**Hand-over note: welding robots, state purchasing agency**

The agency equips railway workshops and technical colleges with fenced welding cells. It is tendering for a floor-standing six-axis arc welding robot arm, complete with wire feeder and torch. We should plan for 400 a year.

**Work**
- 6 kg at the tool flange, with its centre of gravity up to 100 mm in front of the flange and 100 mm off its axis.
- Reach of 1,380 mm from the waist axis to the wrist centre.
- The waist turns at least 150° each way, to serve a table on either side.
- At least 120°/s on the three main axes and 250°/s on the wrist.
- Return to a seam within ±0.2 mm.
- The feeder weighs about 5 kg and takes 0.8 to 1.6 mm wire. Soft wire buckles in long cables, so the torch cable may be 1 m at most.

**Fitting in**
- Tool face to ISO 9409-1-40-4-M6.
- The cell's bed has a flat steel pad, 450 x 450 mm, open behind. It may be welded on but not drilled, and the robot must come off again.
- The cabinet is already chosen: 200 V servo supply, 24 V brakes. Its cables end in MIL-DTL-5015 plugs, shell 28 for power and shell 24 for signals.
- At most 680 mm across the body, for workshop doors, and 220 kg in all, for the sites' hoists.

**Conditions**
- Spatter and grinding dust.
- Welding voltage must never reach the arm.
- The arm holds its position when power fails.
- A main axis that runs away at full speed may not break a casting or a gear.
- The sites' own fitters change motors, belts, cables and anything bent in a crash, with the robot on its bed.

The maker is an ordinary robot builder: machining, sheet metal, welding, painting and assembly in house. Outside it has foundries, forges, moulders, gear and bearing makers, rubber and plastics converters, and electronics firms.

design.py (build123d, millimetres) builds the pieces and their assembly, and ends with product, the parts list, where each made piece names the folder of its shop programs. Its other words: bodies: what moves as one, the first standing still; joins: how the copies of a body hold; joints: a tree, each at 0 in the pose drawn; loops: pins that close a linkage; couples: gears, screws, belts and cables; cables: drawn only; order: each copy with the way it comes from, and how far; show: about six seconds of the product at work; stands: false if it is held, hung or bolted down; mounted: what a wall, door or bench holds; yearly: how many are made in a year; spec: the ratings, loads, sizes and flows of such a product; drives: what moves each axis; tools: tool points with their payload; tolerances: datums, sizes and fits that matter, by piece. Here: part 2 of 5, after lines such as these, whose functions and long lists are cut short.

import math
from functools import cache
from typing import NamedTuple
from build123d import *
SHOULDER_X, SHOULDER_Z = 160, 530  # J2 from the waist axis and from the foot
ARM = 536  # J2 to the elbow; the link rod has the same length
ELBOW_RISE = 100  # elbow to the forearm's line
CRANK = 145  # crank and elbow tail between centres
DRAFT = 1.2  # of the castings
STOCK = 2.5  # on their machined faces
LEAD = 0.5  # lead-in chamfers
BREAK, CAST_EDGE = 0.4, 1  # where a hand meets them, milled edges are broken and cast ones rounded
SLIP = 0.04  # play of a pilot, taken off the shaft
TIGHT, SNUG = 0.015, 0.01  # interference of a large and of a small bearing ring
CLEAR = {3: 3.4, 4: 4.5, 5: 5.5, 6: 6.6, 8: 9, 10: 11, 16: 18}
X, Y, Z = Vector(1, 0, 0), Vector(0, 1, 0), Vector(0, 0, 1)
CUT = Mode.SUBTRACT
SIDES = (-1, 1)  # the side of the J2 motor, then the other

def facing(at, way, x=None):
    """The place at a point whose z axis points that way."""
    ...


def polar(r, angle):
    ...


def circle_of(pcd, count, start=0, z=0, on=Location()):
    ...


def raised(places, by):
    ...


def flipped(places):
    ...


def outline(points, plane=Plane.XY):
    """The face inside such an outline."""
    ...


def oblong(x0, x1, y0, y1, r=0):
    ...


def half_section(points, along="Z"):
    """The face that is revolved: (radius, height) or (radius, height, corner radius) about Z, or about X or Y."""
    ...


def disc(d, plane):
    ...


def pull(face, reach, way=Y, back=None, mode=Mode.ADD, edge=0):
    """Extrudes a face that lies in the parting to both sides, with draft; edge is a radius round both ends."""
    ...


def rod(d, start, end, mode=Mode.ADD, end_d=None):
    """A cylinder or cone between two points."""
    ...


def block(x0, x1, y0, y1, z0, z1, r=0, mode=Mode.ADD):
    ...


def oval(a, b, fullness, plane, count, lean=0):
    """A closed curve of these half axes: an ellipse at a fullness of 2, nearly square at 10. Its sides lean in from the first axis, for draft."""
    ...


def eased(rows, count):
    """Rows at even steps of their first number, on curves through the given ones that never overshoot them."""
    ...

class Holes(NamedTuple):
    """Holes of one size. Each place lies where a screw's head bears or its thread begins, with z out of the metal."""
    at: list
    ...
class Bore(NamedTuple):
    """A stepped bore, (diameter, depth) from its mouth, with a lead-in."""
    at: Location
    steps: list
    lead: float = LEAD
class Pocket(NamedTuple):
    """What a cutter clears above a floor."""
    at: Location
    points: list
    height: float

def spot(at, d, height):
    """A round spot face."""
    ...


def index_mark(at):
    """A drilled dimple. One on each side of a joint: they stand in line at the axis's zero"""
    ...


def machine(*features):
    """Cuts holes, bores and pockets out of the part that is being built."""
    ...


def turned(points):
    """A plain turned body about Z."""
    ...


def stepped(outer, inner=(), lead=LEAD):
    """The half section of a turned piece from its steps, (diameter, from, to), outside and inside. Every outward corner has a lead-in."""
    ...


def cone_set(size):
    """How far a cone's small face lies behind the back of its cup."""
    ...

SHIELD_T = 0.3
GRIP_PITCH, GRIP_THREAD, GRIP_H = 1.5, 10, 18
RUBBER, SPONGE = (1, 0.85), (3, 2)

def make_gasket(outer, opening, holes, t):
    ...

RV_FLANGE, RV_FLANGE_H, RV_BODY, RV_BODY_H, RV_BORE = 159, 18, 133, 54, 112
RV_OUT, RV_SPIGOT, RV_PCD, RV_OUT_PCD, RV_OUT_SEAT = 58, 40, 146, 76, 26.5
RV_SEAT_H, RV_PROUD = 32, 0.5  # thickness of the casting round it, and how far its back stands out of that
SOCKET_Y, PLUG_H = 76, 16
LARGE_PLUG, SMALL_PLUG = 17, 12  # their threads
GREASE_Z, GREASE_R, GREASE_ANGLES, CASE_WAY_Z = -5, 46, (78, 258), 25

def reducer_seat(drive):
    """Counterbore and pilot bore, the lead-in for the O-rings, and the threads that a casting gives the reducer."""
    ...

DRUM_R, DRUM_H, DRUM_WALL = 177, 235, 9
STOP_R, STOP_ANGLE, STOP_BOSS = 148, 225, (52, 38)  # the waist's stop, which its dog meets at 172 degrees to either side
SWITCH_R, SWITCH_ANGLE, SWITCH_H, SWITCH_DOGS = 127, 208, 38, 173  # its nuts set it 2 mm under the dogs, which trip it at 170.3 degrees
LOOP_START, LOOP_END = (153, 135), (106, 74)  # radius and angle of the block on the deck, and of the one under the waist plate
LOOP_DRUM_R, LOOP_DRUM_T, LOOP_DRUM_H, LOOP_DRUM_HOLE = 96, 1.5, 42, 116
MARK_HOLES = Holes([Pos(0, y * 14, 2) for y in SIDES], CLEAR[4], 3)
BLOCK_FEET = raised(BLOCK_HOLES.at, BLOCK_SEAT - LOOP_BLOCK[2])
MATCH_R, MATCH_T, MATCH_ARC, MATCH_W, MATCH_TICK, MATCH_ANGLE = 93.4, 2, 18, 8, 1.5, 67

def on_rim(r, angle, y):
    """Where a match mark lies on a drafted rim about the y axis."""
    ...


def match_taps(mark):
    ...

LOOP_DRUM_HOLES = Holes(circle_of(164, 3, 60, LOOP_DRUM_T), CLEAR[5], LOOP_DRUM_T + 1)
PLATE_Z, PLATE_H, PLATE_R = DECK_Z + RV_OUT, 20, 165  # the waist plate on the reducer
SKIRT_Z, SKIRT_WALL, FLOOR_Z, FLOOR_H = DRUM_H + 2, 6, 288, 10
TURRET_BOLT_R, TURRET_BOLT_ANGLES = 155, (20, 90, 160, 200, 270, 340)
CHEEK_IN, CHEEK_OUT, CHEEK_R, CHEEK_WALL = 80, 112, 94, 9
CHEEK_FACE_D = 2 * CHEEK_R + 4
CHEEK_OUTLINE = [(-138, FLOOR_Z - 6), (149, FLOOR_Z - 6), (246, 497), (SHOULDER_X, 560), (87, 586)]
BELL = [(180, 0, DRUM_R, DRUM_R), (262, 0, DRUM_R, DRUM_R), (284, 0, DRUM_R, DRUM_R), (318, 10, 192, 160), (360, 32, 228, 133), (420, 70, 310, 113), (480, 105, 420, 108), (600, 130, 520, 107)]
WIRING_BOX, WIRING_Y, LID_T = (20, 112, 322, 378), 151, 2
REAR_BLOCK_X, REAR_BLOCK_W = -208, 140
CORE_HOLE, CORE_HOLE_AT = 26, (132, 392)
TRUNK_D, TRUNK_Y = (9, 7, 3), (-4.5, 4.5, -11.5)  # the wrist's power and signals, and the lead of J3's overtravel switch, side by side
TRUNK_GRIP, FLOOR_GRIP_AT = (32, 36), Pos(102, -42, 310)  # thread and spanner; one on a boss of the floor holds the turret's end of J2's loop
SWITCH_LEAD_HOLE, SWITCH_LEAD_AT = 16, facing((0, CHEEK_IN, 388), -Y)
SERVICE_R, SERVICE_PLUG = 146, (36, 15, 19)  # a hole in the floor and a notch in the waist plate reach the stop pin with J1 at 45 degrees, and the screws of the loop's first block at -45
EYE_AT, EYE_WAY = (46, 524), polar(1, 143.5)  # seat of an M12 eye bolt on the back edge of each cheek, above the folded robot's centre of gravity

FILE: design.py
# J2's stop stands inside the far cheek. Two dogs on the arm's hub trip its switch half a degree beyond the range, and the brake falls in. 3 degrees beyond it a lug meets a buffer,
# whose face lies in a plane through the axis: it takes the 60 J of full speed in 14 mm, with 8.3 kN or 810 N m at the end
J2_RANGE, J2_OVERRUN, J2_STOP_ANGLE, J2_STOP_HALF, J2_STOP_R, J2_STOP_T = (-60, 90), 3, 202, 36, 98, 25
PAD_BUFFER = (25, 40, 8, 10)  # diameter, height, thread and stud
DOG_H, DOG_GAP, END_SWITCH, END_SWITCH_R = 6, 2, (30, 17, 17), 100  # a dog is the head of an M6 screw

CHEEK_DRIVES = [Pos(SHOULDER_X, -CHEEK_OUT, SHOULDER_Z) * Rot(-90, 0, 0), Pos(SHOULDER_X, CHEEK_OUT, SHOULDER_Z) * Rot(90, 0, 180)]
CHEEK_SEATS = [reducer_seat(drive) for drive in CHEEK_DRIVES]
TURRET_HOLES = Holes([Pos(*polar(TURRET_BOLT_R, a), FLOOR_Z) for a in TURRET_BOLT_ANGLES], CLEAR[10], FLOOR_Z - PLATE_Z - PLATE_H)
TURRET_SEAT = Bore(facing((0, 0, PLATE_Z + PLATE_H - 6), -Z), [(2 * PLATE_R, 6)])
PLATE_TAPS = Holes([Pos(*polar(TURRET_BOLT_R, a), PLATE_H) for a in TURRET_BOLT_ANGLES], 10, PLATE_H, tap=True)
PLATE_OUTPUT_TAPS = Holes(circle_of(RV_OUT_PCD, 8, 22.5, PLATE_H), 10, PLATE_H, tap=True)
STOP_DOG_TAP = Holes([facing((*polar(STOP_R, STOP_ANGLE - 180), 0), -Z)], 12, PLATE_H, tap=True)
SWITCH_DOG_TAPS = Holes([facing((*polar(SWITCH_R, SWITCH_ANGLE + s * SWITCH_DOGS), 0), -Z) for s in SIDES], 8, PLATE_H, tap=True)
PLATE_BLOCK_AT = Rot(0, 0, LOOP_END[1]) * facing((LOOP_END[0], 0, 0), -Z, X)
PLATE_BLOCK_TAPS = Holes([PLATE_BLOCK_AT * at for at in BLOCK_FEET], 6, 11, tap=True, blind=True)
PLATE_DRUM_TAPS = Holes([facing((0, 0, 0), -Z, X) * at for at in raised(LOOP_DRUM_HOLES.at, -LOOP_DRUM_T)], 5, 10, tap=True, blind=True)
PLATE_BORE = Bore(facing((0, 0, 0), -Z), [(RV_SPIGOT, PLATE_H + 1)])
PLATE_PILOT, PLATE_PILOT_H = 2 * PLATE_R - 0.3, 7
PLATE_WINDOW = Pocket(Rot(0, 0, LOOP_END[1] + 52), oblong(82, 122, -56, 56, 12), PLATE_H)  # the harness rises through it
PLATE_NOTCH = Pocket(Pos(-SERVICE_R, 0, -0.5), oblong(-42, 18, -18, 18, 17), PLATE_H + 1)


def on_cheek(side, y):
    """A place on that cheek's outside; its x is the turret's, its y is up on the near cheek and down on the far one."""
    return facing((0, side * y, 0), side * Y, X)


def mirrored(points, side):
    return [(p[0], -side * p[1], *p[2:]) for p in points]


BOX_MIDDLE = ((WIRING_BOX[0] + WIRING_BOX[1]) / 2, (WIRING_BOX[2] + WIRING_BOX[3]) / 2)
LID_AT = [facing((BOX_MIDDLE[0], s * WIRING_Y, BOX_MIDDLE[1]), s * Y, X) for s in SIDES]
LID_HOLES = Holes([Pos(x * 35, 0, LID_T) for x in SIDES], CLEAR[6], LID_T + 1)
LID_TAPS = [Holes([lid * at for at in raised(LID_HOLES.at, -LID_T)], 6, 10, tap=True, blind=True) for lid in LID_AT]
LID_SEAT = oblong(-54, 54, -36, 36, 9)
LID_OPENING = oblong(-27, 27, -21, 21, 9)
BOX_CORE, BOX_CORE_DEPTHS = oblong(STOCK - 27, 27 - STOCK, STOCK - 21, 21 - STOCK, 9), (5, 45)  # the cheek's core reaches into each wiring box, from and to so far under the lid
WIRING_ROOMS = [Pocket(lid * Pos(0, 0, -38), LID_OPENING, 42) for lid in LID_AT]
BOLT_POCKETS = [Pocket(on_cheek(s, 141), mirrored(oblong(-24, 17, FLOOR_Z, 362, 7), s), 38) for s in SIDES]
LEAD_HOLES = Holes([facing((80, s * 139, WIRING_BOX[3] + 0.5), Z, s * Y) for s in SIDES], 20, 12, above=4)
HOLDING_TAPS = Holes([Pos(x, s * 66, FLOOR_Z) for x in range(-105, 76, 60) for s in SIDES], 8, FLOOR_H + 1, tap=True)  # hold the casting on the mill, and are plugged afterwards
LEAD_NOTCHES = [Pocket(lid * Pos(0, 0, -6), mirrored(oblong(9, 19, 14, 38, 4.5), s), 7) for s, lid in zip(SIDES, LID_AT)]  # a lead goes in sideways, with its plug on; the grommet's flange covers the notch
CHEEK_MARK_AT = Pos(SHOULDER_X, 0, SHOULDER_Z) * on_rim(CHEEK_R + 0.38, MATCH_ANGLE, -CHEEK_IN - 5)
CHEEK_DIMPLE = index_mark(facing((SHOULDER_X + CHEEK_R + 0.4, CHEEK_IN + 3, SHOULDER_Z), X))
SKIRT_MARK_AT = facing((DRUM_R + 0.05, 0, SKIRT_Z + 18), X, Z)  # points down to the base's mark at J1's zero
SKIRT_MARK_TAPS = Holes([SKIRT_MARK_AT * at for at in raised(MARK_HOLES.at, -2)], 4, SKIRT_WALL + 0.5, tap=True)
CHEEK_NIPPLE_TAPS = Holes([drive * facing((0, -CHEEK_R - 0.45, CASE_WAY_Z), -Y) for drive in CHEEK_DRIVES], 6, 8, tap=True, blind=True)
CHEEK_GREASE_WAYS = Holes(CHEEK_NIPPLE_TAPS.at, 3, CHEEK_R - RV_BODY / 2 + 1)
EYE_TAPS = Holes([facing((EYE_AT[0], s * (CHEEK_IN + 13.5), EYE_AT[1]), (EYE_WAY[0], 0, EYE_WAY[1])) for s in SIDES], 12, 22, tap=True, blind=True)
EYE_SEATS = [Pocket(facing((EYE_AT[0], s * (CHEEK_IN - 1), EYE_AT[1]), s * Y, (s * -EYE_WAY[1], 0, s * EYE_WAY[0])), oblong(-26, 26, 0, 20, 8.5), 31) for s in SIDES]
J2_STOP_AT = Pos(SHOULDER_X, 0, SHOULDER_Z) * Rot(0, -J2_STOP_ANGLE, 0) * facing((0, CHEEK_IN - J2_STOP_T, 0), Y, X)
J2_STOP_TAPS = Holes([Pos(u, v, J2_STOP_T) for u, v in ((127, -24), (147, -6))], 10, J2_STOP_T, tap=True)
J2_STOP_PINS = Holes([Pos(u, v, J2_STOP_T) for u, v in ((127, 9), (148, -32))], 10, J2_STOP_T, ream=True)  # dowels take the blow; their holes are reamed through cheek and stop together, with the stop screwed on
J2_STOP_PIN_HOLES = Holes([J2_STOP_AT * at for at in raised(J2_STOP_PINS.at, CHEEK_OUT - CHEEK_IN)], 10, CHEEK_OUT - CHEEK_IN + 0.5, ream=True)
J2_STOP_HOLES = Holes([J2_STOP_AT * at for at in raised(J2_STOP_TAPS.at, 18)], CLEAR[10], 18.5, seat=18, above=13)
J2_BUFFER_TAPS = Holes([Rot(0, 0, s * J2_STOP_HALF) * facing((J2_STOP_R, -s * PAD_BUFFER[1], J2_STOP_T / 2 - 0.5), s * Y) for s in SIDES], PAD_BUFFER[2], PAD_BUFFER[3] + 1, tap=True, blind=True)
J2_STOP_FACES = [[(*tuple(Vector(J2_STOP_R + r, -s * PAD_BUFFER[1]).rotate(Axis.Z, s * J2_STOP_HALF))[:2], 2) for r in (-17, 14)] for s in SIDES]
J2_STOP_OUTLINE = [*J2_STOP_FACES[0], (128, -43, 10), (160, -43, 8), (160, 2, 10), *J2_STOP_FACES[1][::-1]]  # its back follows the cheek's
END_SWITCH_AT = Pos(END_SWITCH_R, 0, 0) * Rot(180, 0, 0)
END_SWITCH_HOLES = Holes([Pos(14, s * 5, END_SWITCH[2]) for s in SIDES], CLEAR[3], END_SWITCH[2] + 1)
END_SWITCH_TAPS = Holes([END_SWITCH_AT * at for at in raised(END_SWITCH_HOLES.at, -END_SWITCH[2])], 3, 9, tap=True, blind=True)
VENT_HOLE = Holes([Pos(0, 0, FLOOR_Z)], 16, FLOOR_H + 1)  # reaches the vent of J1's reducer
FLOOR_GRIP_TAP = Holes([FLOOR_GRIP_AT], TRUNK_GRIP[0], 18, tap=True, fine=GRIP_PITCH)
SERVICE_TAP = Holes([Pos(-SERVICE_R, 0, FLOOR_Z)], SERVICE_PLUG[0], SERVICE_PLUG[1], tap=True, fine=1.5)


def bell(wall=0, top=None):
    return Solid.make_loft([oval(a - wall, b - wall, 2, Plane((x, 0, z)), 20) for z, x, a, b in eased(BELL, 24) if not top or z < top])


@cache
def turret_skin():
    with BuildPart() as turret:
        pull(outline(CHEEK_OUTLINE, Plane.XZ), 185)
        block(-200, 300, -CHEEK_IN, CHEEK_IN, FLOOR_Z, 650, mode=CUT)
        low = SKIRT_Z - STOCK
        extrude(outline([(-190, low + 1.5), (0, low - 2), (190, low + 1.5), (190, FLOOR_Z - 2), (CHEEK_IN, FLOOR_Z), (-CHEEK_IN, FLOOR_Z), (-190, FLOOR_Z - 2)], Plane.YZ.offset(-200)), 400, dir=X)
        add(bell(), mode=Mode.INTERSECT)
        for s in SIDES:
            rod(2 * CHEEK_R + 1, (SHOULDER_X, s * CHEEK_IN, SHOULDER_Z), (SHOULDER_X, s * (CHEEK_OUT + STOCK - RV_PROUD), SHOULDER_Z), end_d=2 * CHEEK_R - 0.6)
            extrude(outline(mirrored(oblong(WIRING_BOX[0] - 1, WIRING_BOX[1] + 1, WIRING_BOX[2] - 1, WIRING_BOX[3] + 1, 5), s), Plane(on_cheek(s, 105))), WIRING_Y + STOCK - 105, dir=s * Y, taper=DRAFT)
        rod(58, FLOOR_GRIP_AT.position - Z * 24, FLOOR_GRIP_AT.position, end_d=46)
        pull(outline(oblong(REAR_BLOCK_X, -150, low, FLOOR_Z - 3, 3), Plane.XZ), REAR_BLOCK_W / 2, edge=CAST_EDGE)
        cheeks = [e for f in turret.faces().filter_by(Plane.XZ).filter_by_position(Axis.Y, -CHEEK_IN - 1, CHEEK_IN + 1) for e in f.edges() if e.center().Z > FLOOR_Z + 1]
        floor = turret.faces().filter_by(Plane.XY).sort_by(SortBy.AREA)[-1].outer_wire().edges().filter_by(GeomType.LINE, reverse=True)
        fillet([*cheeks, *floor], CAST_EDGE)
    return turret.part


@cache
def turret_room():
    with BuildPart() as room:
        extrude(outline([(-118, FLOOR_Z + 2), (138, FLOOR_Z + 2), (184, 394), (120, 412), (-30, 412)], Plane.XZ), 180, both=True)  # inside the cheeks
        add(bell(CHEEK_WALL + 2, 450), mode=Mode.INTERSECT)
        for s in SIDES:
            block(-33, 26, *sorted((s * 132, s * 180)), FLOOR_Z, 380, mode=CUT)  # metal behind the bolt pockets
            extrude(outline(BOX_CORE, Plane(LID_AT[s > 0]).offset(-BOX_CORE_DEPTHS[0])), BOX_CORE_DEPTHS[1] - BOX_CORE_DEPTHS[0], dir=-s * Y)
        rod(276, Z * (FLOOR_Z - FLOOR_H - 1), Z * (FLOOR_Z + 4))
        block(-200, 300, -CHEEK_IN - CHEEK_WALL, CHEEK_IN + CHEEK_WALL, FLOOR_Z - FLOOR_H - 2, 650, mode=CUT)
        seat = PLATE_Z + PLATE_H
        revolve(half_section([(0, SKIRT_Z - 6), (DRUM_R - SKIRT_WALL - STOCK, SKIRT_Z - 6), (DRUM_R - SKIRT_WALL - STOCK, seat - 6 - STOCK, 3), (PLATE_R - STOCK, seat - 6 - STOCK), (PLATE_R - STOCK, seat - STOCK),
                              (140, seat - STOCK), (139, FLOOR_Z - FLOOR_H, 4), (0, FLOOR_Z - FLOOR_H)]), Axis.Z)
        add(FLOOR_GRIP_AT * turned([(0, -33), (26, -33), (13, -12), (13, 1), (0, 1)]))  # a funnel, in which the harness turns up
        under_plug = Vector(-SERVICE_R, 0, FLOOR_Z - SERVICE_PLUG[1])
        rod(SERVICE_PLUG[0] + 22, under_plug, under_plug + Z * SERVICE_PLUG[1], CUT)
        rod(SERVICE_PLUG[0] + 1, under_plug - Z * 14, under_plug)
        add(SWITCH_LEAD_AT * Pos(0, 0, -CHEEK_WALL - 4) * Solid.make_cylinder(SWITCH_LEAD_HOLE / 2, CHEEK_WALL + 5))
        for s, drive in zip(SIDES, CHEEK_DRIVES):
            rod(CORE_HOLE, (CORE_HOLE_AT[0], s * (CHEEK_IN - 1), CORE_HOLE_AT[1]), (CORE_HOLE_AT[0], s * (CHEEK_IN + CHEEK_WALL + 4), CORE_HOLE_AT[1]))
            add(drive * turned([(0, -3), (RV_FLANGE / 2 - STOCK, -3), (RV_FLANGE / 2 - STOCK, RV_FLANGE_H - STOCK, 3), (RV_BODY / 2 - STOCK, RV_FLANGE_H - STOCK), (RV_BODY / 2 - STOCK, RV_SEAT_H + 1), (0, RV_SEAT_H + 1)]))
    return room.part


SKIRT_BORE = Bore(facing((0, 0, SKIRT_Z), -Z), [(2 * (DRUM_R - SKIRT_WALL), PLATE_Z + PLATE_H - 6 - SKIRT_Z)], 0)  # runs 2 mm clear of the cable guard


def make_turret():
    with BuildPart() as turret:
        add(turret_skin())
        add(turret_room(), mode=CUT)
        split(bisect_by=Plane.XY.offset(SKIRT_Z))
        for s, drive, lid in zip(SIDES, CHEEK_DRIVES, LID_AT):
            machine(spot(drive * Pos(0, 0, RV_PROUD) * Rot(180, 0, 0), CHEEK_FACE_D, 5), Pocket(lid, LID_SEAT, 12))
        machine(SKIRT_BORE, TURRET_SEAT, *CHEEK_SEATS[0], *CHEEK_SEATS[1], *WIRING_ROOMS, *BOLT_POCKETS, *LID_TAPS, TURRET_HOLES, FLOOR_GRIP_TAP, SERVICE_TAP, HOLDING_TAPS, LEAD_HOLES, match_taps(CHEEK_MARK_AT))
        machine(*LEAD_NOTCHES, *EYE_SEATS, EYE_TAPS, J2_STOP_HOLES, J2_STOP_PIN_HOLES, SKIRT_MARK_TAPS, CHEEK_NIPPLE_TAPS, VENT_HOLE, CHEEK_DIMPLE)
        machine(CHEEK_GREASE_WAYS)
    return turret.part


def make_shoulder_stop():
    with BuildPart() as stop:
        extrude(outline(J2_STOP_OUTLINE), J2_STOP_T, dir=Z)
        machine(J2_STOP_TAPS, J2_STOP_PINS, J2_BUFFER_TAPS, END_SWITCH_TAPS)
    return stop.part


STOP_DOWEL_TAP = Holes([Pos(0, 0, 40)], 6, 10, tap=True, blind=True)


def make_stop_dowel():
    """The thread in its outer end draws it out of the cheek, so that the stop can be changed."""
    with BuildPart() as pin:
        revolve(half_section(stepped([(10, 0, 40)], lead=1)), Axis.Z)
        machine(STOP_DOWEL_TAP)
    return pin.part


def make_shoulder_switch():
    """Inductive overtravel switch; it looks along -x."""
    with BuildPart() as switch:
        length, w, h = END_SWITCH
        block(0, length, -w / 2, w / 2, 0, h, 1)
        machine(END_SWITCH_HOLES)
    return switch.part


def make_waist_plate():
    """Both faces are milled from 25 mm plate, flat and parallel within 0.03: the robot stands square on them."""
    with BuildPart() as plate:
        r, step = PLATE_PILOT / 2, PLATE_H - PLATE_PILOT_H
        revolve(half_section([(0, 0), (PLATE_R + 1, 0), (PLATE_R + 1, step), (r, step), (r, PLATE_H - LEAD), (r - LEAD, PLATE_H), (0, PLATE_H)]), Axis.Z)
        machine(PLATE_BORE, PLATE_WINDOW, PLATE_NOTCH, PLATE_TAPS, PLATE_OUTPUT_TAPS, STOP_DOG_TAP, SWITCH_DOG_TAPS, PLATE_BLOCK_TAPS, PLATE_DRUM_TAPS)
    return plate.part


LID_OUTLINE = oblong(-45, 45, -27, 27, 4)


def make_wiring_lid():
    with BuildPart() as lid:
        extrude(outline(LID_OUTLINE), LID_T)
        machine(LID_HOLES)
    return lid.part


def make_lid_gasket():
    return make_gasket(LID_OUTLINE, LID_OPENING, LID_HOLES, RUBBER[0])


# ---------------------------------------------------------------- lower arm, crank and link rod
# The arm's z axis runs from J2 to the elbow, and its x axis forward.
ARM_HUB_R, ARM_HUB_Y, ARM_W, ARM_WALL, ARM_EDGE = 92, CHEEK_IN - 2, 104, 7, 11
ARM_STEP_R, ARM_STEP_Y = 82, 52  # the hub is smaller toward the far cheek
ARM_ROOT, ARM_TIP_R = 57, 45  # half depth where it leaves the hub, and at the elbow
ARM_SLOT_Y, ARM_FORK_Y, ARM_FORK_Z = 34, 35, ARM - 58
OUTPUT_Y = CHEEK_OUT - RV_OUT  # faces of the two reducers
ARM_BEARING, ARM_BEARING_Y = (100, 125, 13), 38
# Its rings are too thin for a press: the inner one slides on a g6 seat and is set with retaining compound, the outer one floats in a G7 bore.
# That play and its C3 clearance take what the four pilots of J2 and J3 can stand off centre, 0.04; J3's reducer is tightened last, with the crank turning.
ARM_BEARING_SHAFT, ARM_BEARING_SEAT = ARM_BEARING[0] - 0.03, ARM_BEARING[1] + 0.04
ELBOW_BEARING, ELBOW_SHIM = (30, 55, 17, 13, 17), 0.5  # the shims are picked for the preload
ELBOW_CAP_D, ELBOW_CAP_T, ELBOW_CAP_PCD = 88, 5, 72
ROD_BEARING, ROD_EYE_R, ROD_EYE_Y, ROD_SHOULDER = (15, 35, 11.75, 10, 11), 23.5, 13, 2.95
ROD_W, ROD_T = 24, 20
FORK_IN, FORK_OUT, PIN_NECK, PIN_HEAD = 16, 26, 20, 28
CRANK_HUB_R = 50
EAR_Y = ARM_W / 2 + 1  # the machined pads under the elbow caps
ELBOW_SEAT_Y = EAR_Y - 3  # backs of the elbow's bearing cups
ELBOW_SHOULDER = ELBOW_SEAT_Y - ELBOW_BEARING[2] - SHIELD_T
LUG_Y = ELBOW_SHOULDER  # the shaft's screw clamps the lug between the cones
HUB_CLIP, HUB_CLIP_AT = (12.5, 16.5, 4), (-22, 72)  # holds the arm's end of J2's loop inside the front wall, where a driver reaches it through the slot
ARM_CLIP, ARM_CLIP_AT = (9.5, 16.5, 4), (40, -20, 145)  # on a pad above it: holds the arm's end of the elbow's loop
RECESS_X, RECESS_Y, RECESS_Z = -37, 29, 178  # a channel down the arm's back gives rod and tail room beyond both ends of J3's range
BACK_WALL_TOP = ARM - 78  # the channel's floor ends in a round edge, well under the harness's way to the elbow
# Two dogs on the crank's hub trip a switch in the arm's foot half a degree beyond each end of J3's range, and the brake falls in.
# At 151 degrees between the arms the rod's eye meets a buffer, which takes the 48 J of full speed in 7 mm
J3_RANGE, OPEN_BUFFER, OPEN_BUFFER_X, OPEN_BUFFER_Z, OPEN_BUFFER_WALL, BUFFER_WALL = (28, 150), (40, 20, 8, 10), -27, ARM - 127, 12, 15
FLAT_SWITCH, FLAT_SWITCH_ANGLE, CRANK_DOG_Y, CRANK_DOG_LEAD = (32, 20, 8), 22, 14, 6.5
HUB_DOG_Y, HUB_DOG_LEAD = 44, 4  # a lead is the angle from a dog to its switch at the end of the range
STOP_LUG_R, STOP_LUG_W = 111, (16, 50)  # width at tip and root
STOP_LUG_ANGLES = [J2_STOP_ANGLE + s * (J2_STOP_HALF + J2_OVERRUN) + end for s, end in zip(SIDES, J2_RANGE)]

ARM_OUTLINE = [(ARM_ROOT + 2, 0), (ARM_TIP_R - 0.5, ARM + ARM_TIP_R + 1, ARM_TIP_R - 2), (0.5 - ARM_TIP_R, ARM + ARM_TIP_R + 1, ARM_TIP_R - 2), (-ARM_ROOT + 4, 0)]

ARM_SLOT = [(-130, RECESS_Z), (-20, RECESS_Z, 4), (-20, 95), (30, 76), (64, 48, 20), (74, -14, 40), (52, -62, 8), (70, -130), (-130, -130)]  # way of the crank, the rod and the harness
ARM_WINDOW = oblong(-50, -22, -80, 8, 12)  # across y and z
ARM_BORES = [Bore(facing((0, -ARM_HUB_Y, 0), -Y), [(RV_BODY + 4, ARM_HUB_Y - OUTPUT_Y), (RV_SPIGOT, ARM_HUB_Y - ARM_SLOT_Y + 1)]),
             Bore(facing((0, ARM_HUB_Y, 0), Y), [(RV_BODY + 4, ARM_HUB_Y - OUTPUT_Y + 1), (ARM_BEARING_SEAT, ARM_HUB_Y - ARM_BEARING_Y + 0.5), (ARM_BEARING[1] - 6, ARM_HUB_Y - ARM_SLOT_Y + 1)])]
ARM_TAPS = Holes(circle_of(RV_OUT_PCD, 8, 22.5, on=facing((0, -OUTPUT_Y, 0), -Y, X)), 10, OUTPUT_Y - ARM_SLOT_Y + 0.5, tap=True)
HUB_CLIP_TAP = Holes([facing((ARM_ROOT - ARM_WALL - 0.5, *HUB_CLIP_AT), -X, Y)], HUB_CLIP[2], 9, tap=True, blind=True)
ARM_CLIP_TAP = Holes([facing(ARM_CLIP_AT, -X, Y)], ARM_CLIP[2], 9, tap=True, blind=True)
HUB_DOG_TAPS = Holes([Rot(0, -J2_STOP_ANGLE - end - s * HUB_DOG_LEAD, 0) * facing((END_SWITCH_R - DOG_GAP - DOG_H, HUB_DOG_Y, 0), X) for s, end in zip(SIDES, J2_RANGE)], 6, 11, tap=True, blind=True)
CRANK_DOG_R = CRANK_HUB_R + 0.3
FLAT_SWITCH_AT = Rot(0, -FLAT_SWITCH_ANGLE, 0) * facing((CRANK_DOG_R + DOG_H + DOG_GAP + FLAT_SWITCH[2], CRANK_DOG_Y, 0), -X, Z)
FLAT_SWITCH_END = 23  # from the spot that senses to its lead
FLAT_SWITCH_HOLES = Holes([Pos(15, s * 6, 4.5) for s in SIDES], CLEAR[3], 5, seat=6, above=4)
FLAT_SWITCH_TAPS = Holes([FLAT_SWITCH_AT * at for at in raised(FLAT_SWITCH_HOLES.at, -4.5)], 3, 8.5, tap=True, blind=True)
OPEN_BUFFER_TAP = Holes([facing((OPEN_BUFFER_X, 0, OPEN_BUFFER_Z), -X)], OPEN_BUFFER[2], OPEN_BUFFER_WALL, tap=True)
EARS = [facing((0, s * EAR_Y, ARM), s * Y, X) for s in SIDES]
EAR_BORES = [Bore(ear, [(ELBOW_BEARING[1], EAR_Y - ARM_FORK_Y + 1)]) for ear in EARS]
CAP_HOLES = Holes(circle_of(ELBOW_CAP_PCD, 3, 90, ELBOW_CAP_T), CLEAR[5], ELBOW_CAP_T + 1, sink=11.4, above=0.2)
EAR_TAPS = [Holes([ear * at for at in raised(CAP_HOLES.at, -ELBOW_CAP_T)], 5, 12, tap=True, blind=True) for ear in EARS]
ARM_PLUG_AT = facing((ARM_ROOT - 1.5, -27, 118), X)
ARM_PLUG_HOLE = Holes([ARM_PLUG_AT], 16, 12, above=2)
HUB_MARK_AT = on_rim(ARM_HUB_R - 0.12, 0, ARM_STEP_Y - 8)
HUB_DIMPLE = index_mark(Rot(0, -MATCH_ANGLE, 0) * facing((ARM_HUB_R - 0.8, 3 - ARM_HUB_Y, 0), X))
EAR_MARK = index_mark(facing((ARM_TIP_R, -ARM_FORK_Y - 5, ARM), X))  # J3's zero: the arms at right angles


def stop_lug(side, grown=0):
    """The outline of one of the hub's lugs; its face looks toward J2's stop."""
    points = [(ARM_STEP_R - 20, -grown), (STOP_LUG_R + grown, -grown, 2), (STOP_LUG_R + grown, STOP_LUG_W[0] + grown, 6), (ARM_STEP_R - 20, STOP_LUG_W[1] + grown)]
    return Rot(0, -STOP_LUG_ANGLES[side > 0], 0) * outline([(u, side * v, *r) for u, v, *r in points], Plane.XZ)


@cache
def arm_skin():
    with BuildPart() as arm:
        pull(outline(ARM_OUTLINE, Plane.XZ), ARM_W / 2)
        fillet([e for f in arm.faces().filter_by(Plane.XZ) for e in f.edges() if e.center().Z > 1], ARM_EDGE)
        for s in SIDES:
            rod(2 * ARM_TIP_R - 1.2, (0, s * 36, ARM), (0, s * (EAR_Y + STOCK), ARM), end_d=2 * ARM_TIP_R - 2)
        end = ARM_HUB_Y + STOCK
        revolve(half_section([(0, -end), (ARM_HUB_R - 0.9, -end), (ARM_HUB_R + 0.9, 0), (ARM_HUB_R - 0.3, ARM_STEP_Y, 3), (ARM_STEP_R + 0.3, ARM_STEP_Y, 3), (ARM_STEP_R - 0.3, end), (0, end)], "Y"), Axis.Y)
        for s, depth in ((1, ARM_ROOT - 0.5), (-1, ARM_ROOT - 4.5)):  # blends from the shank into the hub
            pull(outline([(0, 40), (s * 86, 30), (s * (depth - 1), 88, 90), (s * (depth - 6), 170), (0, 170)], Plane.XZ), ARM_W / 2 - ARM_EDGE + 1)
        for s in SIDES:
            extrude(Pos(0, ARM_STEP_Y - 4, 0) * stop_lug(s), end - ARM_STEP_Y + 4, dir=Y, taper=DRAFT)
    return arm.part


@cache
def arm_room():
    with BuildPart() as room:
        w = ARM_WALL + 0.5
        rows = [*[(z, w - ARM_ROOT + 6, ARM_ROOT - w, ARM_SLOT_Y - 0.5) for z in (42, 80)], (190, w - 49, 53 - w, ARM_W / 2 - ARM_WALL), (ARM_FORK_Z - 40, w - 45.5, 47.5 - w, ARM_W / 2 - ARM_WALL), (ARM_FORK_Z + 2, w - 44, 46 - w, ARM_FORK_Y - 0.5)]
        loft([outline(oblong(x0, x1, -y, y, ARM_EDGE - ARM_WALL), Plane.XY.offset(z)) for z, x0, x1, y in rows], ruled=True)  # the wall keeps its thickness round the corners
        block(-60, RECESS_X + w, -RECESS_Y - w, RECESS_Y + w, RECESS_Z, ARM_FORK_Z + 4, 6, CUT)
        extrude(outline(oblong(-60, OPEN_BUFFER_X + OPEN_BUFFER_WALL, OPEN_BUFFER_Z - 35, OPEN_BUFFER_Z + 35, 12), Plane.XZ), 50, both=True, mode=CUT)  # the walls are thicker where the two buffers bear
        extrude(outline(oblong(ARM_TIP_R + 1 - BUFFER_WALL, 60, ARM_FORK_Z - 46, ARM_FORK_Z + 10, 6), Plane.XZ), 50, both=True, mode=CUT)
        block(-70, RECESS_X, -RECESS_Y, RECESS_Y, RECESS_Z - 8, ARM_FORK_Z + 12, 3)
        extrude(outline(oblong(-60, OPEN_BUFFER_X, OPEN_BUFFER_Z - 28, OPEN_BUFFER_Z + 28, 6), Plane.XZ), RECESS_Y - 3, both=True)
        extrude(outline([(RECESS_X - 2, BACK_WALL_TOP - 4), (RECESS_X, BACK_WALL_TOP - 4), (RECESS_X, BACK_WALL_TOP, 3.5), (RECESS_X + w, BACK_WALL_TOP, 3.5), (RECESS_X + w, BACK_WALL_TOP - 4), (RECESS_X + w + 2, BACK_WALL_TOP - 4),
                         (RECESS_X + w + 2, ARM_FORK_Z + 12), (RECESS_X - 2, ARM_FORK_Z + 12)], Plane.XZ), RECESS_Y - 3, both=True)
        extrude(outline(ARM_SLOT, Plane.XZ), ARM_SLOT_Y, both=True)
        x, y, z = ARM_CLIP_AT
        extrude(outline(oblong(-ARM_W / 2, y + 20, z - 8, z + 8, 5), Plane.YZ.offset(x)), 14, dir=X, mode=CUT)  # pads of the clip, which the thick side wall feeds, and of J3's switch
        extrude(FLAT_SWITCH_AT * outline(oblong(-12, FLAT_SWITCH_END + 3, -13, 26, 4)), 14, dir=FLAT_SWITCH_AT.position - Y * CRANK_DOG_Y, mode=CUT)
        extrude(outline(ARM_WINDOW, Plane.YZ.offset(48)), 60, dir=X)
        extrude(outline(oblong(-ARM_FORK_Y, ARM_FORK_Y, ARM_FORK_Z, ARM + 70, 10), Plane.YZ), 70, both=True)
        r, end = (RV_BODY + 4) / 2 - STOCK, ARM_HUB_Y + STOCK + 1
        revolve(half_section([(0, -end), (r, -end), (r, -OUTPUT_Y - STOCK, 3), (RV_SPIGOT / 2 - STOCK, -OUTPUT_Y - STOCK), (RV_SPIGOT / 2 - STOCK, 0), (ARM_BEARING[1] / 2 - 3 - STOCK, 0), (ARM_BEARING[1] / 2 - 3 - STOCK, OUTPUT_Y + STOCK), (r, OUTPUT_Y + STOCK, 3), (r, end), (0, end)], "Y"), Axis.Y)
        rod(ELBOW_BEARING[1] - 2 * STOCK, (0, -EAR_Y - STOCK - 1, ARM), (0, EAR_Y + STOCK + 1, ARM))
    return room.part


def make_lower_arm():
    with BuildPart() as arm:
        add(arm_skin())
        add(arm_room(), mode=CUT)
        for bore, ear in zip(ARM_BORES, EARS):
            machine(spot(bore.at, 2 * STOP_LUG_R + 10, 5), Pocket(ear, oblong(-50, 50, -50, 50), 5))
        machine(*ARM_BORES, ARM_TAPS, HUB_CLIP_TAP, ARM_CLIP_TAP, HUB_DOG_TAPS, FLAT_SWITCH_TAPS, *EAR_BORES, *EAR_TAPS, ARM_PLUG_HOLE, match_taps(HUB_MARK_AT), HUB_DIMPLE, OPEN_BUFFER_TAP, EAR_MARK)
    return arm.part


def make_crank_switch():
    """Flat inductive overtravel switch; it looks along +z."""
    with BuildPart() as switch:
        length, w, h = FLAT_SWITCH
        block(FLAT_SWITCH_END - length, FLAT_SWITCH_END, -w / 2, w / 2, 0, h, 2)
        machine(FLAT_SWITCH_HOLES)
    return switch.part


CAP_SPIGOT = EAR_Y - ELBOW_SEAT_Y - ELBOW_SHIM
ELBOW_CAP_SECTION = stepped([(ELBOW_BEARING[1] - SLIP, -CAP_SPIGOT, 0), (ELBOW_CAP_D, 0, ELBOW_CAP_T)], [(46, -CAP_SPIGOT, 2), (0, 2, ELBOW_CAP_T)])
ELBOW_CONE_Y, ELBOW_HEAD, SHAFT_CAP_T = ELBOW_SEAT_Y - cone_set(ELBOW_BEARING), 36, 4  # the shaft slides in by hand until its head meets the near cone
ELBOW_SHAFT_SECTION = stepped([(ELBOW_HEAD, -ELBOW_CONE_Y - 3, -ELBOW_CONE_Y), (ELBOW_BEARING[0] - 0.01, -ELBOW_CONE_Y, ELBOW_CONE_Y - 1)])
ELBOW_SHAFT_TAP = Holes([Pos(0, 0, ELBOW_CONE_Y - 1)], 6, 14, tap=True, blind=True)
ELBOW_SHAFT_BORE = Holes([facing(Z * (-ELBOW_CONE_Y - 3), -Z)], 20, 70, blind=True, point=118)  # saves weight at the end of the arm
SHAFT_CAP_SECTION = stepped([(ELBOW_HEAD, 0, SHAFT_CAP_T)])
SHAFT_CAP_HOLE = Holes([Pos(0, 0, SHAFT_CAP_T)], CLEAR[6], SHAFT_CAP_T + 1, sink=13.6, above=0.2)


def make_elbow_cap():
    with BuildPart() as cap:
        revolve(half_section(ELBOW_CAP_SECTION), Axis.Z)
        machine(CAP_HOLES)
    return cap.part


def make_elbow_shaft():
    with BuildPart() as shaft:
        revolve(half_section(ELBOW_SHAFT_SECTION), Axis.Z)
        machine(ELBOW_SHAFT_TAP, ELBOW_SHAFT_BORE)
    return shaft.part


def make_shaft_cap():
    with BuildPart() as cap:
        revolve(half_section(SHAFT_CAP_SECTION), Axis.Z)
        machine(SHAFT_CAP_HOLE)
    return cap.part


# A rod pin's z axis is the robot's y. Its screw draws the neck against the two bearing cones with their shields and spacer, the shim and the far ear.
# Until it goes in, a short dummy pin keeps these in the rod's eye.
CONE_Y = ROD_SHOULDER + ROD_BEARING[2] + SHIELD_T
PIN_END = FORK_OUT - 1
PIN_SECTION = stepped([(PIN_HEAD, -FORK_OUT - 2.8, -FORK_OUT - 0.3), (PIN_NECK - SLIP, -FORK_OUT - 0.3, -CONE_Y), (ROD_BEARING[0] - 0.01, -CONE_Y, PIN_END)])
PIN_TAP = Holes([Pos(0, 0, PIN_END)], 6, 14, tap=True, blind=True)
SPACER_Y, SPACER_D, SPACER_BORE, SPACER_LEAD = ROD_SHOULDER + cone_set(ROD_BEARING), 19, 15.2, 0.2
PIN_CAP_T = 5
PIN_CAP_SECTION = stepped([(PIN_HEAD, 0, PIN_CAP_T)])
PIN_CAP_HOLE = Holes([Pos(0, 0, PIN_CAP_T)], CLEAR[6], PIN_CAP_T + 1, sink=13.6, above=0.2)


def make_rod_pin():
    with BuildPart() as pin:
        revolve(half_section(PIN_SECTION), Axis.Z)
        machine(PIN_TAP)
    return pin.part


def spacer_section(stock=0):
    half = SPACER_Y + stock
    return stepped([(SPACER_D, -half, half)], [(SPACER_BORE, -half, half)], SPACER_LEAD + stock)


def make_cone_spacer():
    """Takes the pull of the pin's screw from cone to cone. It is ground to the gap measured between the cones of its own eye, less 0.01 for the preload, and the shim is picked to suit"""
    return turned(spacer_section())


def make_pin_cap():
    with BuildPart() as cap:
        revolve(half_section(PIN_CAP_SECTION), Axis.Z)
        machine(PIN_CAP_HOLE)
    return cap.part


def pin_bores(x, z):
    """The two bores of a fork, both cut from the near side."""
    return Bore(facing((x, -FORK_OUT, z), -Y), [(PIN_NECK, FORK_OUT), (ROD_BEARING[0], 2 * FORK_OUT + STOCK + 1)])


CRANK_OUTLINE = [(-20, 37), (-CRANK - ROD_EYE_R, 21.5, ROD_EYE_R - 0.6), (-CRANK - ROD_EYE_R, -21.5, ROD_EYE_R - 0.6), (-20, -37)]
CRANK_PIN_BORES = pin_bores(-CRANK, 0)
CRANK_PILOT = Bore(facing((0, FORK_OUT, 0), Y), [(RV_SPIGOT, 5), (32, 2 * FORK_OUT + STOCK + 0.5)])
CRANK_TAPS = Holes(circle_of(RV_OUT_PCD, 8, 22.5, on=facing((0, FORK_OUT, 0), Y, X)), 10, 22, tap=True, blind=True)
CRANK_GAP = Pocket(facing((-CRANK + 30, 0, 0), -X, Y), oblong(-FORK_IN, FORK_IN, -45, 45), 60)
CRANK_SHAFT_H = OUTPUT_Y - FORK_OUT
CRANK_SHAFT_SECTION = stepped([(RV_SPIGOT - SLIP, -4, 0), (ARM_BEARING_SHAFT, 0, ARM_BEARING_Y + ARM_BEARING[2] - FORK_OUT), (107, ARM_BEARING_Y + ARM_BEARING[2] - FORK_OUT, CRANK_SHAFT_H)],
                              [(25, -4, CRANK_SHAFT_H - 4), (RV_SPIGOT, CRANK_SHAFT_H - 4, CRANK_SHAFT_H)])
CRANK_SHAFT_HOLES = Holes(circle_of(RV_OUT_PCD, 8, 22.5, CRANK_SHAFT_H), CLEAR[10], CRANK_SHAFT_H)
CRANK_KEEP_HOLES = Holes(circle_of(RV_OUT_PCD, 2, 0, CRANK_SHAFT_H - 7), CLEAR[6], CRANK_SHAFT_H - 7, seat=11, above=7)  # join and clock crank and shaft before the reducer is there
CRANK_KEEP_TAPS = Holes(circle_of(RV_OUT_PCD, 2, on=facing((0, FORK_OUT, 0), Y, X)), 6, 11, tap=True, blind=True)
CRANK_DOG_TAPS = Holes([Rot(0, end - 90 + s * CRANK_DOG_LEAD - FLAT_SWITCH_ANGLE, 0) * facing((CRANK_DOG_R, CRANK_DOG_Y, 0), X) for s, end in zip(SIDES, J3_RANGE)], 6, 11, tap=True, blind=True)


@cache
def crank_skin():
    with BuildPart() as crank:
        pull(outline(CRANK_OUTLINE, Plane.XZ), FORK_OUT + STOCK)
        pull(disc(2 * CRANK_HUB_R + 1, Plane.XZ), FORK_OUT + STOCK)
    return crank.part


@cache
def crank_room():
    with BuildPart() as room:
        block(-CRANK - 40, 3 - CRANK_HUB_R, STOCK - FORK_IN, FORK_IN - STOCK, -60, 60, 5)
    return room.part


def make_crank():
    with BuildPart() as crank:
        add(crank_skin())
        add(crank_room(), mode=CUT)
        block(-2 * CRANK, CRANK, -FORK_OUT, FORK_OUT, -CRANK, CRANK, mode=Mode.INTERSECT)
        machine(CRANK_GAP, CRANK_PIN_BORES, CRANK_PILOT, CRANK_TAPS, CRANK_KEEP_TAPS, CRANK_DOG_TAPS)
    return crank.part


def make_crank_shaft():
    with BuildPart() as shaft:
        revolve(half_section(CRANK_SHAFT_SECTION), Axis.Z)
        machine(CRANK_SHAFT_HOLES, CRANK_KEEP_HOLES)
    return shaft.part


ROD_BORES = [[Bore(facing((0, s * ROD_EYE_Y, z), s * Y), [(ROD_BEARING[1] - TIGHT, ROD_EYE_Y - ROD_SHOULDER), (ROD_BEARING[1] - 6, ROD_EYE_Y + 1)]) for z in (0, ARM)] for s in SIDES]


@cache
def rod_casting():
    with BuildPart() as link:
        half = ROD_W / 2
        pull(outline([(17, 8), (half, 40, 60), (half, ARM - 40, 60), (17, ARM - 8), (-17, ARM - 8), (-half, ARM - 40, 60), (-half, 40, 60), (-17, 8)], Plane.XZ), ROD_T / 2)
        fillet([e for f in link.faces().filter_by(Plane.XZ) for e in f.edges() if 10 < e.center().Z < ARM - 10], 2)
        for s in SIDES:
            extrude(outline(oblong(-6.5, 6.5, 46, ARM - 46, 6), Plane.XZ.offset(-s * ROD_T / 2)), 4, dir=-s * Y, taper=30, mode=CUT)  # flutes
        for z in (0, ARM):
            pull(outline(oblong(-ROD_EYE_R, ROD_EYE_R, z - ROD_EYE_R, z + ROD_EYE_R, ROD_EYE_R - 3), Plane.XZ), ROD_EYE_Y + STOCK)  # with short flats for the vise
    return link.part


def make_link_rod():
    with BuildPart() as link:
        add(rod_casting())
        block(-CRANK, CRANK, -ROD_EYE_Y, ROD_EYE_Y, -CRANK, ARM + CRANK, mode=Mode.INTERSECT)
        machine(*ROD_BORES[0], *ROD_BORES[1])
    return link.part


# ---------------------------------------------------------------- elbow housing with J4
# Its x axis is the forearm's line, from above the elbow.
BARREL_R, BARREL_WALL, BARREL_BACK, BARREL_FRONT = 61, 8, 8, 242
HOOD_WALL, HOOD_BACK, HOOD_DOME = 4, -244, 48
KEEL_BACK, BELLY_BACK, KEEL_Y, KEEL_R = -195, -184, 29, 48
KEEL_WALL_Y, KEEL_TOP = (30, 38), ((KEEL_BACK, -10), (-60, 38))  # the keel carries J3's torque from the tail to the barrel as a deep channel
HOOD_GAP, HOOD_SEAM, LAND_Y, LAND_Z, LAND_D = 2.8, 1.5, 40, -32, 12  # the cover stands clear of the raw casting, on four milled lands
# It laps a spigot of the barrel, and the keel all round its slot. A closed frame of sponge strip, squeezed by 30%, seals the lap
LAP_R, SPIGOT_BACK, COVER_SEAL, SEAL_X, SEAL_ANGLES = BARREL_R - HOOD_WALL - HOOD_GAP, -1.5, (6, 4), (KEEL_BACK + 1, 0), (36, 42)
PAD_Z, PAD_Y, FRONT_PAD, REAR_PAD, NOSE_PAD = 67, 30, (28, 80), (-200, -168), (182, 240)
BUFFER, BUFFER_TILT, BUFFER_SEAT = (30, 20, 8, 12), 25.5, (87, 65.7)  # along and across the lower arm, whose front it meets squarely at 27 degrees between the arms
KEEL_GRIP_AT, KEEL_WAYS = Pos(-70, 0, -KEEL_R - 2), [(0, -y, d) for y, d in zip(TRUNK_Y[:2], TRUNK_D)]  # holds the elbow's end of its loop, so that no pull reaches the plugs
KEEL_CLIP, KEEL_CLIP_AT = (11, 11, 4), facing((-102, -22, 30), Z, Y)  # the leads of J5 and J6 twist over 400 mm, from here to a grip in the forearm
J4_RATIO, J4_X = 80, 218  # the reducer's seat
J4_FLANGE, J4_FLANGE_H, J4_PCD, J4_BODY, J4_DEPTH, J4_OUT, J4_OUT_D, J4_OUT_PCD, J4_BORE = 95, 8, 84, 74, 25.5, 19, 62, 44, 21  # hollow unit, size 20
J4_SEAL = (60, 80, 8)
NOSE_H, NOSE_PCD, COLLAR_H, ROOT_PCD, ROOT_PILOT = 16, 109, 10, 96, 64
ROOT_X = BARREL_FRONT + NOSE_H + 1 + COLLAR_H
J4_MOTOR_D, J4_MOTOR_BACK = 70, -142

J4_AT = facing((J4_X, 0, 0), X, Y)
NOSE_AT = facing((BARREL_FRONT, 0, 0), X, Y)
ROLL_SHAFT_AT = J4_AT * Pos(0, 0, J4_OUT)
J4_HOLES = Holes(circle_of(J4_PCD, 12, 15, J4_FLANGE_H), CLEAR[3], J4_FLANGE_H + 1)
J4_OUT_TAPS = Holes(circle_of(J4_OUT_PCD, 8, 22.5, J4_OUT), 5, 9, tap=True)
J4_MOTOR_TAPS = Holes(flipped(circle_of(63, 4, 45, -J4_DEPTH)), 4, 9, tap=True)
J4_MOTOR_HOLES = Holes(raised(J4_MOTOR_TAPS.at, 8), CLEAR[4], 9, seat=8.5, above=120)
J4_SOCKETS = [facing((x, 24, J4_MOTOR_BACK), -Z) for x in (-10, 10)]
NOSE_HOLES = Holes(circle_of(NOSE_PCD, 6, 30, NOSE_H - 5.5), CLEAR[5], NOSE_H - 5.5, seat=9.5, above=5.5)
BARREL_BORE = Bore(NOSE_AT, [(J4_FLANGE + 1, BARREL_FRONT - J4_X), (J4_BODY, BARREL_FRONT - J4_X + 22)])
BARREL_TAPS = [Holes([J4_AT * at for at in raised(J4_HOLES.at, -J4_FLANGE_H)], 3, 9, tap=True, blind=True), Holes([NOSE_AT * at for at in raised(NOSE_HOLES.at, 5.5 - NOSE_H)], 5, 13, tap=True, blind=True)]
LUG_BORES = [Bore(facing((0, s * LUG_Y, -ELBOW_RISE), s * Y), [(ELBOW_BEARING[0], 2 * LUG_Y + STOCK + 1 if s < 0 else 2)]) for s in SIDES]
LUG_FACE_D, TAIL_FACE_D = 64, 40
TAIL_BORES = pin_bores(-CRANK, -ELBOW_RISE)
TAIL_GAP = Pocket(facing((-CRANK, 0, -ELBOW_RISE + 29), -Z, X), oblong(-60, 56, -FORK_IN, FORK_IN), 56)
KEEL_GRIP_FACE_D = 44
KEEL_GRIP_TAP, KEEL_GRIP_SEAT = Holes([KEEL_GRIP_AT], TRUNK_GRIP[0], GRIP_THREAD + 1.5, tap=True, fine=GRIP_PITCH), spot(KEEL_GRIP_AT, KEEL_GRIP_FACE_D, 9)
KEEL_CLIP_TAP, KEEL_CLIP_SEAT = Holes([KEEL_CLIP_AT], KEEL_CLIP[2], 9, tap=True, blind=True), Pocket(KEEL_CLIP_AT, oblong(-14, 14, -14, 14, 8), STOCK + 1)
BUFFER_FRAME = Pos(0, 0, -ELBOW_RISE) * Rot(0, BUFFER_TILT, 0) * Pos(BUFFER_SEAT[0], 0, BUFFER_SEAT[1])
BUFFER_TAP = Holes([BUFFER_FRAME * facing((0, 0, 0), -Z)], 8, 13, tap=True, blind=True)
LUG_MARK = index_mark(facing((38.2, -24, -ELBOW_RISE), (1, 0, -0.23)))
NOSE_GREASE_X = 231  # the nipple feeds the room of J4's crossed rollers and seal; the reducer's teeth are greased for life
NOSE_NIPPLE_TAP = Holes([Pos(NOSE_GREASE_X, 12, BARREL_R + 3)], 6, 8, tap=True, blind=True)
NOSE_OUTLET_TAP = Holes([Rot(-15, 0, 0) * facing((NOSE_GREASE_X, 0, -BARREL_R), -Z)], 6, 8, tap=True, blind=True)  # its screw is out while the gun is on
NOSE_GREASE_WAY, NOSE_OUTLET_WAY = Holes(NOSE_NIPPLE_TAP.at, 3, 19), Holes(NOSE_OUTLET_TAP.at, 3, 14)
HOIST_TAP = Holes([Pos(200, 0, BARREL_R + 3)], 8, 15, tap=True, blind=True)  # for an eye bolt: the arm hangs from it while J2's or J3's motor is off
FRONT_PAD_TAPS = Holes([Pos(x, s * 20, PAD_Z) for x in (40, 68) for s in SIDES], 8, 26, tap=True)
REAR_PAD_TAPS = Holes([Pos(-184, s * 20, PAD_Z) for s in SIDES], 8, 16, tap=True)
LANDS = [facing((x, s * LAND_Y, LAND_Z), s * Y, X) for s in SIDES for x in (-157, -10)]
HOOD_HOLES = Holes(raised(LANDS, 5), CLEAR[4], 5.5, seat=8, above=11)
HOOD_LEAD = Bore(facing(X * (BARREL_BACK - HOOD_SEAM), X, Y), [(2 * (BARREL_R - HOOD_WALL) - 0.2, 1.5)], 1.1)  # rides up on the seal
KEEL_TAPS = Holes(LANDS, 4, LAND_Y - KEEL_WALL_Y[0], tap=True)
KEEL_LANDS = [spot(at, LAND_D + 6, STOCK + 1) for at in LANDS]
HOOD_LANDS = [Pocket(at * Pos(0, 0, -4), oblong(-12, 12, -8, 8), 4.1) for at in LANDS]
JUNCTION_AT, JUNCTION = Pos(-152, 0, -KEEL_R + 4), (33, 24, 48)  # half length, half width and height
JUNCTION_HOLES = Holes([Pos(x, 0, 4) for x in (-12.5, 6.5)], CLEAR[4], 5, seat=8, above=JUNCTION[2])
TRUNK_SOCKETS = [facing((JUNCTION[0], y, JUNCTION[2] - 9), X, Y) for y in (9, -14)]
TRUNK_PLUG, TRUNK_PLUG_IN = (26.4, 9.6), 9  # across its two rows of six contacts at 4.2, and how far it goes in
BRANCH_SOCKETS = [[Pos(x, y * 11, JUNCTION[2]) for y in SIDES] for x in (-22, -3, 16)]  # to J4, J5 and J6
JUNCTION_THREADS = [Holes([TRUNK_SOCKETS[1], *sum(BRANCH_SOCKETS, [])], SMALL_PLUG, 8, tap=True, fine=1)]
JUNCTION_TAPS = Holes([JUNCTION_AT * at for at in raised(JUNCTION_HOLES.at, -4)], 4, 9, tap=True, blind=True)
JUNCTION_SEAT = Pocket(JUNCTION_AT, oblong(-JUNCTION[0] - 3, JUNCTION[0] + 3, -JUNCTION[1] - 2, JUNCTION[1] + 2, 9), 6)


def keel_clip_pad():
    x, y, z = KEEL_CLIP_AT.position
    return Solid.extrude(outline(oblong(x - 8, x + 8, z - 17, z + STOCK, 3), Plane.XZ.offset(KEEL_WALL_Y[0])), Y * (KEEL_WALL_Y[0] + y + 8))


@cache
def housing_skin():
    with BuildPart() as housing:
        rod(2 * BARREL_R, X * (KEEL_BACK - 5), X * (BARREL_FRONT + 10))
        pull(outline(oblong(BARREL_BACK, BARREL_FRONT + STOCK + 1.5, -80, 80), Plane.XZ), 70, mode=Mode.INTERSECT)
        with BuildPart() as keel:  # runs back under the hood, and its belly closes the hood's slot
            rod(2 * BARREL_R, X * KEEL_BACK, X * (BARREL_BACK + 4))
            pull(outline(oblong(BELLY_BACK, 20, -80, 0), Plane.XZ), KEEL_Y, mode=Mode.INTERSECT)
            rod(2 * LAP_R, X * KEEL_BACK, X * (BARREL_BACK + 4))
            (rear, low), (knee, high) = KEEL_TOP
            pull(outline([(rear + 0.1, -80), (30, -80), (30, high), (knee, high, 60), (rear + 0.1, low, 6)], Plane.XZ), KEEL_WALL_Y[1], mode=Mode.INTERSECT)
        with BuildPart() as spigot:
            rod(2 * LAP_R, X * (SPIGOT_BACK - 1), X * (BARREL_BACK + 4))
            pull(outline(oblong(SPIGOT_BACK, 20, -80, 80), Plane.XZ), 70, mode=Mode.INTERSECT)
        add(keel_clip_pad())
        with BuildPart() as lands:
            for at in LANDS:
                rod(LAND_D + 1, (at * Pos(0, 0, -4)).position, (at * Pos(0, 0, STOCK)).position, end_d=LAND_D)
            rod(2 * LAP_R - 0.2, X * KEEL_BACK, X * BARREL_BACK, Mode.INTERSECT)
        r = 38
        pull(outline([(-46, -50), (-r, -ELBOW_RISE - r, r - 3), (r - 8, -ELBOW_RISE - r, r + 4), (r + 8, -70, 20), (86, -50)], Plane.XZ), KEEL_Y - 0.5, edge=CAST_EDGE)  # elbow lug
        pull(disc(2 * r - 16, Plane.XZ.shift_origin((0, 0, -ELBOW_RISE))), LUG_Y + STOCK)
        e = ROD_EYE_R
        pull(outline([(-CRANK - 32, -50), (-CRANK - e + 2, -ELBOW_RISE - e, e - 1), (-CRANK + e - 6, -ELBOW_RISE - e, e + 1), (-CRANK + 46, -50)], Plane.XZ), FORK_OUT - 1, edge=CAST_EDGE)  # tail
        pull(disc(PIN_HEAD + 8, Plane.XZ.shift_origin((-CRANK, 0, -ELBOW_RISE))), FORK_OUT + STOCK)
        pull(outline(oblong(*FRONT_PAD, 40, PAD_Z + STOCK, 3), Plane.XZ), PAD_Y)
        pull(outline(oblong(*NOSE_PAD, 45, BARREL_R + 3 + STOCK, 3), Plane.XZ), 20)
        pull(BUFFER_FRAME * outline([(-26, 13), (-17, -STOCK, 3), (17, -STOCK, 3), (17, 36)], Plane.XZ), 17, edge=CAST_EDGE)
    return housing.part


@cache
def housing_room():
    with BuildPart() as room:
        r, front = BARREL_R - BARREL_WALL, BARREL_FRONT + STOCK + 3
        revolve(half_section([(0, KEEL_BACK - 1), (KEEL_R, KEEL_BACK - 1), (KEEL_R, 84, 10), (r, 96, 10), (r, 176, 8), (J4_BODY / 2 - STOCK, J4_X - 18), (J4_BODY / 2 - STOCK, J4_X + STOCK), (J4_FLANGE / 2 - STOCK, J4_X + STOCK, 3),
                              (J4_FLANGE / 2 - STOCK, front), (0, front)], "X"), Axis.X)
        for s in SIDES:  # the keel's walls run on through the barrel's back
            block(KEEL_BACK - 2, BARREL_BACK + 10, *sorted((s * KEEL_WALL_Y[0], s * BARREL_R)), -BARREL_R, BARREL_R, mode=CUT)
        block(KEEL_BACK - 1, SPIGOT_BACK - 1, -KEEL_WALL_Y[0], KEEL_WALL_Y[0], 0, KEEL_R)
        add(keel_clip_pad(), mode=CUT)
        rod(ELBOW_BEARING[0] - 2 * STOCK, (0, -LUG_Y - STOCK - 1, -ELBOW_RISE), (0, LUG_Y + STOCK + 1, -ELBOW_RISE))
        block(JUNCTION_AT.position.X - JUNCTION[0], JUNCTION_AT.position.X + JUNCTION[0], -30, 30, -60, JUNCTION_AT.position.Z + STOCK, 5, mode=CUT)
    return room.part


def make_elbow_housing():
    with BuildPart() as housing:
        add(housing_skin())
        add(housing_room(), mode=CUT)
        split(bisect_by=Plane.YZ.offset(BARREL_FRONT), keep=Keep.BOTTOM)
        for s, bore in zip(SIDES, LUG_BORES):
            machine(spot(bore.at, LUG_FACE_D, 4), spot(facing((-CRANK, s * FORK_OUT, -ELBOW_RISE), s * Y), TAIL_FACE_D, 4))
        machine(Pocket(Pos(0, 0, PAD_Z), oblong(0, 100, -40, 40), 5), Pocket(Pos(0, 0, BARREL_R + 3), oblong(170, 250, -40, 40), 5), spot(BUFFER_TAP.at[0], 50, 5), *KEEL_LANDS)
        machine(BARREL_BORE, *BARREL_TAPS, *LUG_BORES, TAIL_GAP, TAIL_BORES, KEEL_GRIP_SEAT, KEEL_GRIP_TAP, KEEL_CLIP_SEAT, KEEL_CLIP_TAP, BUFFER_TAP, FRONT_PAD_TAPS, KEEL_TAPS, JUNCTION_SEAT, JUNCTION_TAPS, NOSE_NIPPLE_TAP, NOSE_OUTLET_TAP, HOIST_TAP, LUG_MARK)
        machine(NOSE_GREASE_WAY, NOSE_OUTLET_WAY)
    return housing.part


@cache
def hood_skin():
    with BuildPart() as hood:
        revolve(half_section([(0, BARREL_BACK + STOCK + 2), (BARREL_R, BARREL_BACK + STOCK + 2), (BARREL_R, HOOD_BACK + 4, HOOD_DOME), (0, HOOD_BACK - 1)], "X"), Axis.X)
        pull(outline(oblong(HOOD_BACK - 20, BARREL_BACK + STOCK, -80, 80), Plane.XZ), 70, mode=Mode.INTERSECT)
        pull(outline(oblong(*REAR_PAD, 40, PAD_Z + STOCK, 3), Plane.XZ), PAD_Y)
    return hood.part


@cache
def hood_room():
    with BuildPart() as room:
        r = BARREL_R - HOOD_WALL
        revolve(half_section([(0, BARREL_BACK + STOCK + 2), (r, BARREL_BACK + STOCK + 2), (r, HOOD_BACK + 4 + HOOD_WALL, HOOD_DOME - HOOD_WALL), (0, HOOD_BACK - 1 + HOOD_WALL)], "X"), Axis.X)
        block(BELLY_BACK - 3, 30, -KEEL_Y - 2.5, KEEL_Y + 2.5, -70, -40, 1)
        for at in LANDS:
            rod(LAND_D + 1, (at * Pos(0, 0, -STOCK)).position, (at * Pos(0, 0, 20)).position, CUT, LAND_D + 4)
    return room.part


def make_rear_cover():
    with BuildPart() as hood:
        add(hood_skin())
        add(hood_room(), mode=CUT)
        block(HOOD_BACK - 10, BARREL_BACK - HOOD_SEAM, -80, 80, -80, PAD_Z, mode=Mode.INTERSECT)
        machine(HOOD_LEAD, *HOOD_LANDS, HOOD_HOLES, REAR_PAD_TAPS)
    return hood.part


def make_cover_seal():
    """Over the spigot, back along both flanks of the keel, and under its end. The angles count from below."""
    (w, t), (rear, front), (low, high) = COVER_SEAL, SEAL_X, SEAL_ANGLES
    with BuildPart() as seal:
        for x0, x1, start, end in ((front, front + w, low, 360 - low), (rear + w, front, low, high), (rear + w, front, -high, -low), (rear, rear + w, -high, high)):
            revolve(Rot(start - 90, 0, 0) * half_section([(LAP_R, x0), (LAP_R + t, x0), (LAP_R + t, x1), (LAP_R, x1)], "X"), Axis.X, end - start)
    return seal.part


def trunk_latch(grown=0):
    """The barb of the trunk's plug, in its own coordinates."""
    y = TRUNK_PLUG[1] / 2
    return Solid.extrude(outline([(y - 1, -7 - grown), (y + grown, -7 - grown), (y + 0.6 + grown, -4), (y - 1, -4)], Plane.YZ.offset(-2 - grown)), X * (4 + 2 * grown))


def make_junction_block():
    """Where the harness branches to the three wrist axes. Every lead is plugged. Those of J5 and J6 pass J4's tube with their contacts crimped on, and get their plugs' shells here"""
    with BuildPart() as junction:
        (x, y, z), w, h = JUNCTION, TRUNK_PLUG[0] / 2 + 0.1, TRUNK_PLUG[1] / 2 + 0.1
        block(-x, x, -y, y, 0, z, 4)
        machine(JUNCTION_HOLES, *JUNCTION_THREADS, Pocket(TRUNK_SOCKETS[0] * Pos(0, 0, -TRUNK_PLUG_IN), oblong(-w, w, -h, h, 0.5), TRUNK_PLUG_IN + 1))
        add(TRUNK_SOCKETS[0] * trunk_latch(0.2), mode=CUT)
    return junction.part


def make_trunk_power_plug():
    """Keyed, with a latch."""
    with BuildPart() as plug:
        w, h = TRUNK_PLUG[0] / 2, TRUNK_PLUG[1] / 2
        block(-w, w, -h, h, -TRUNK_PLUG_IN, PLUG_H, 1)
        add(trunk_latch())
        block(-3, 3, 0, h + 3, 4, 12)
    return plug.part
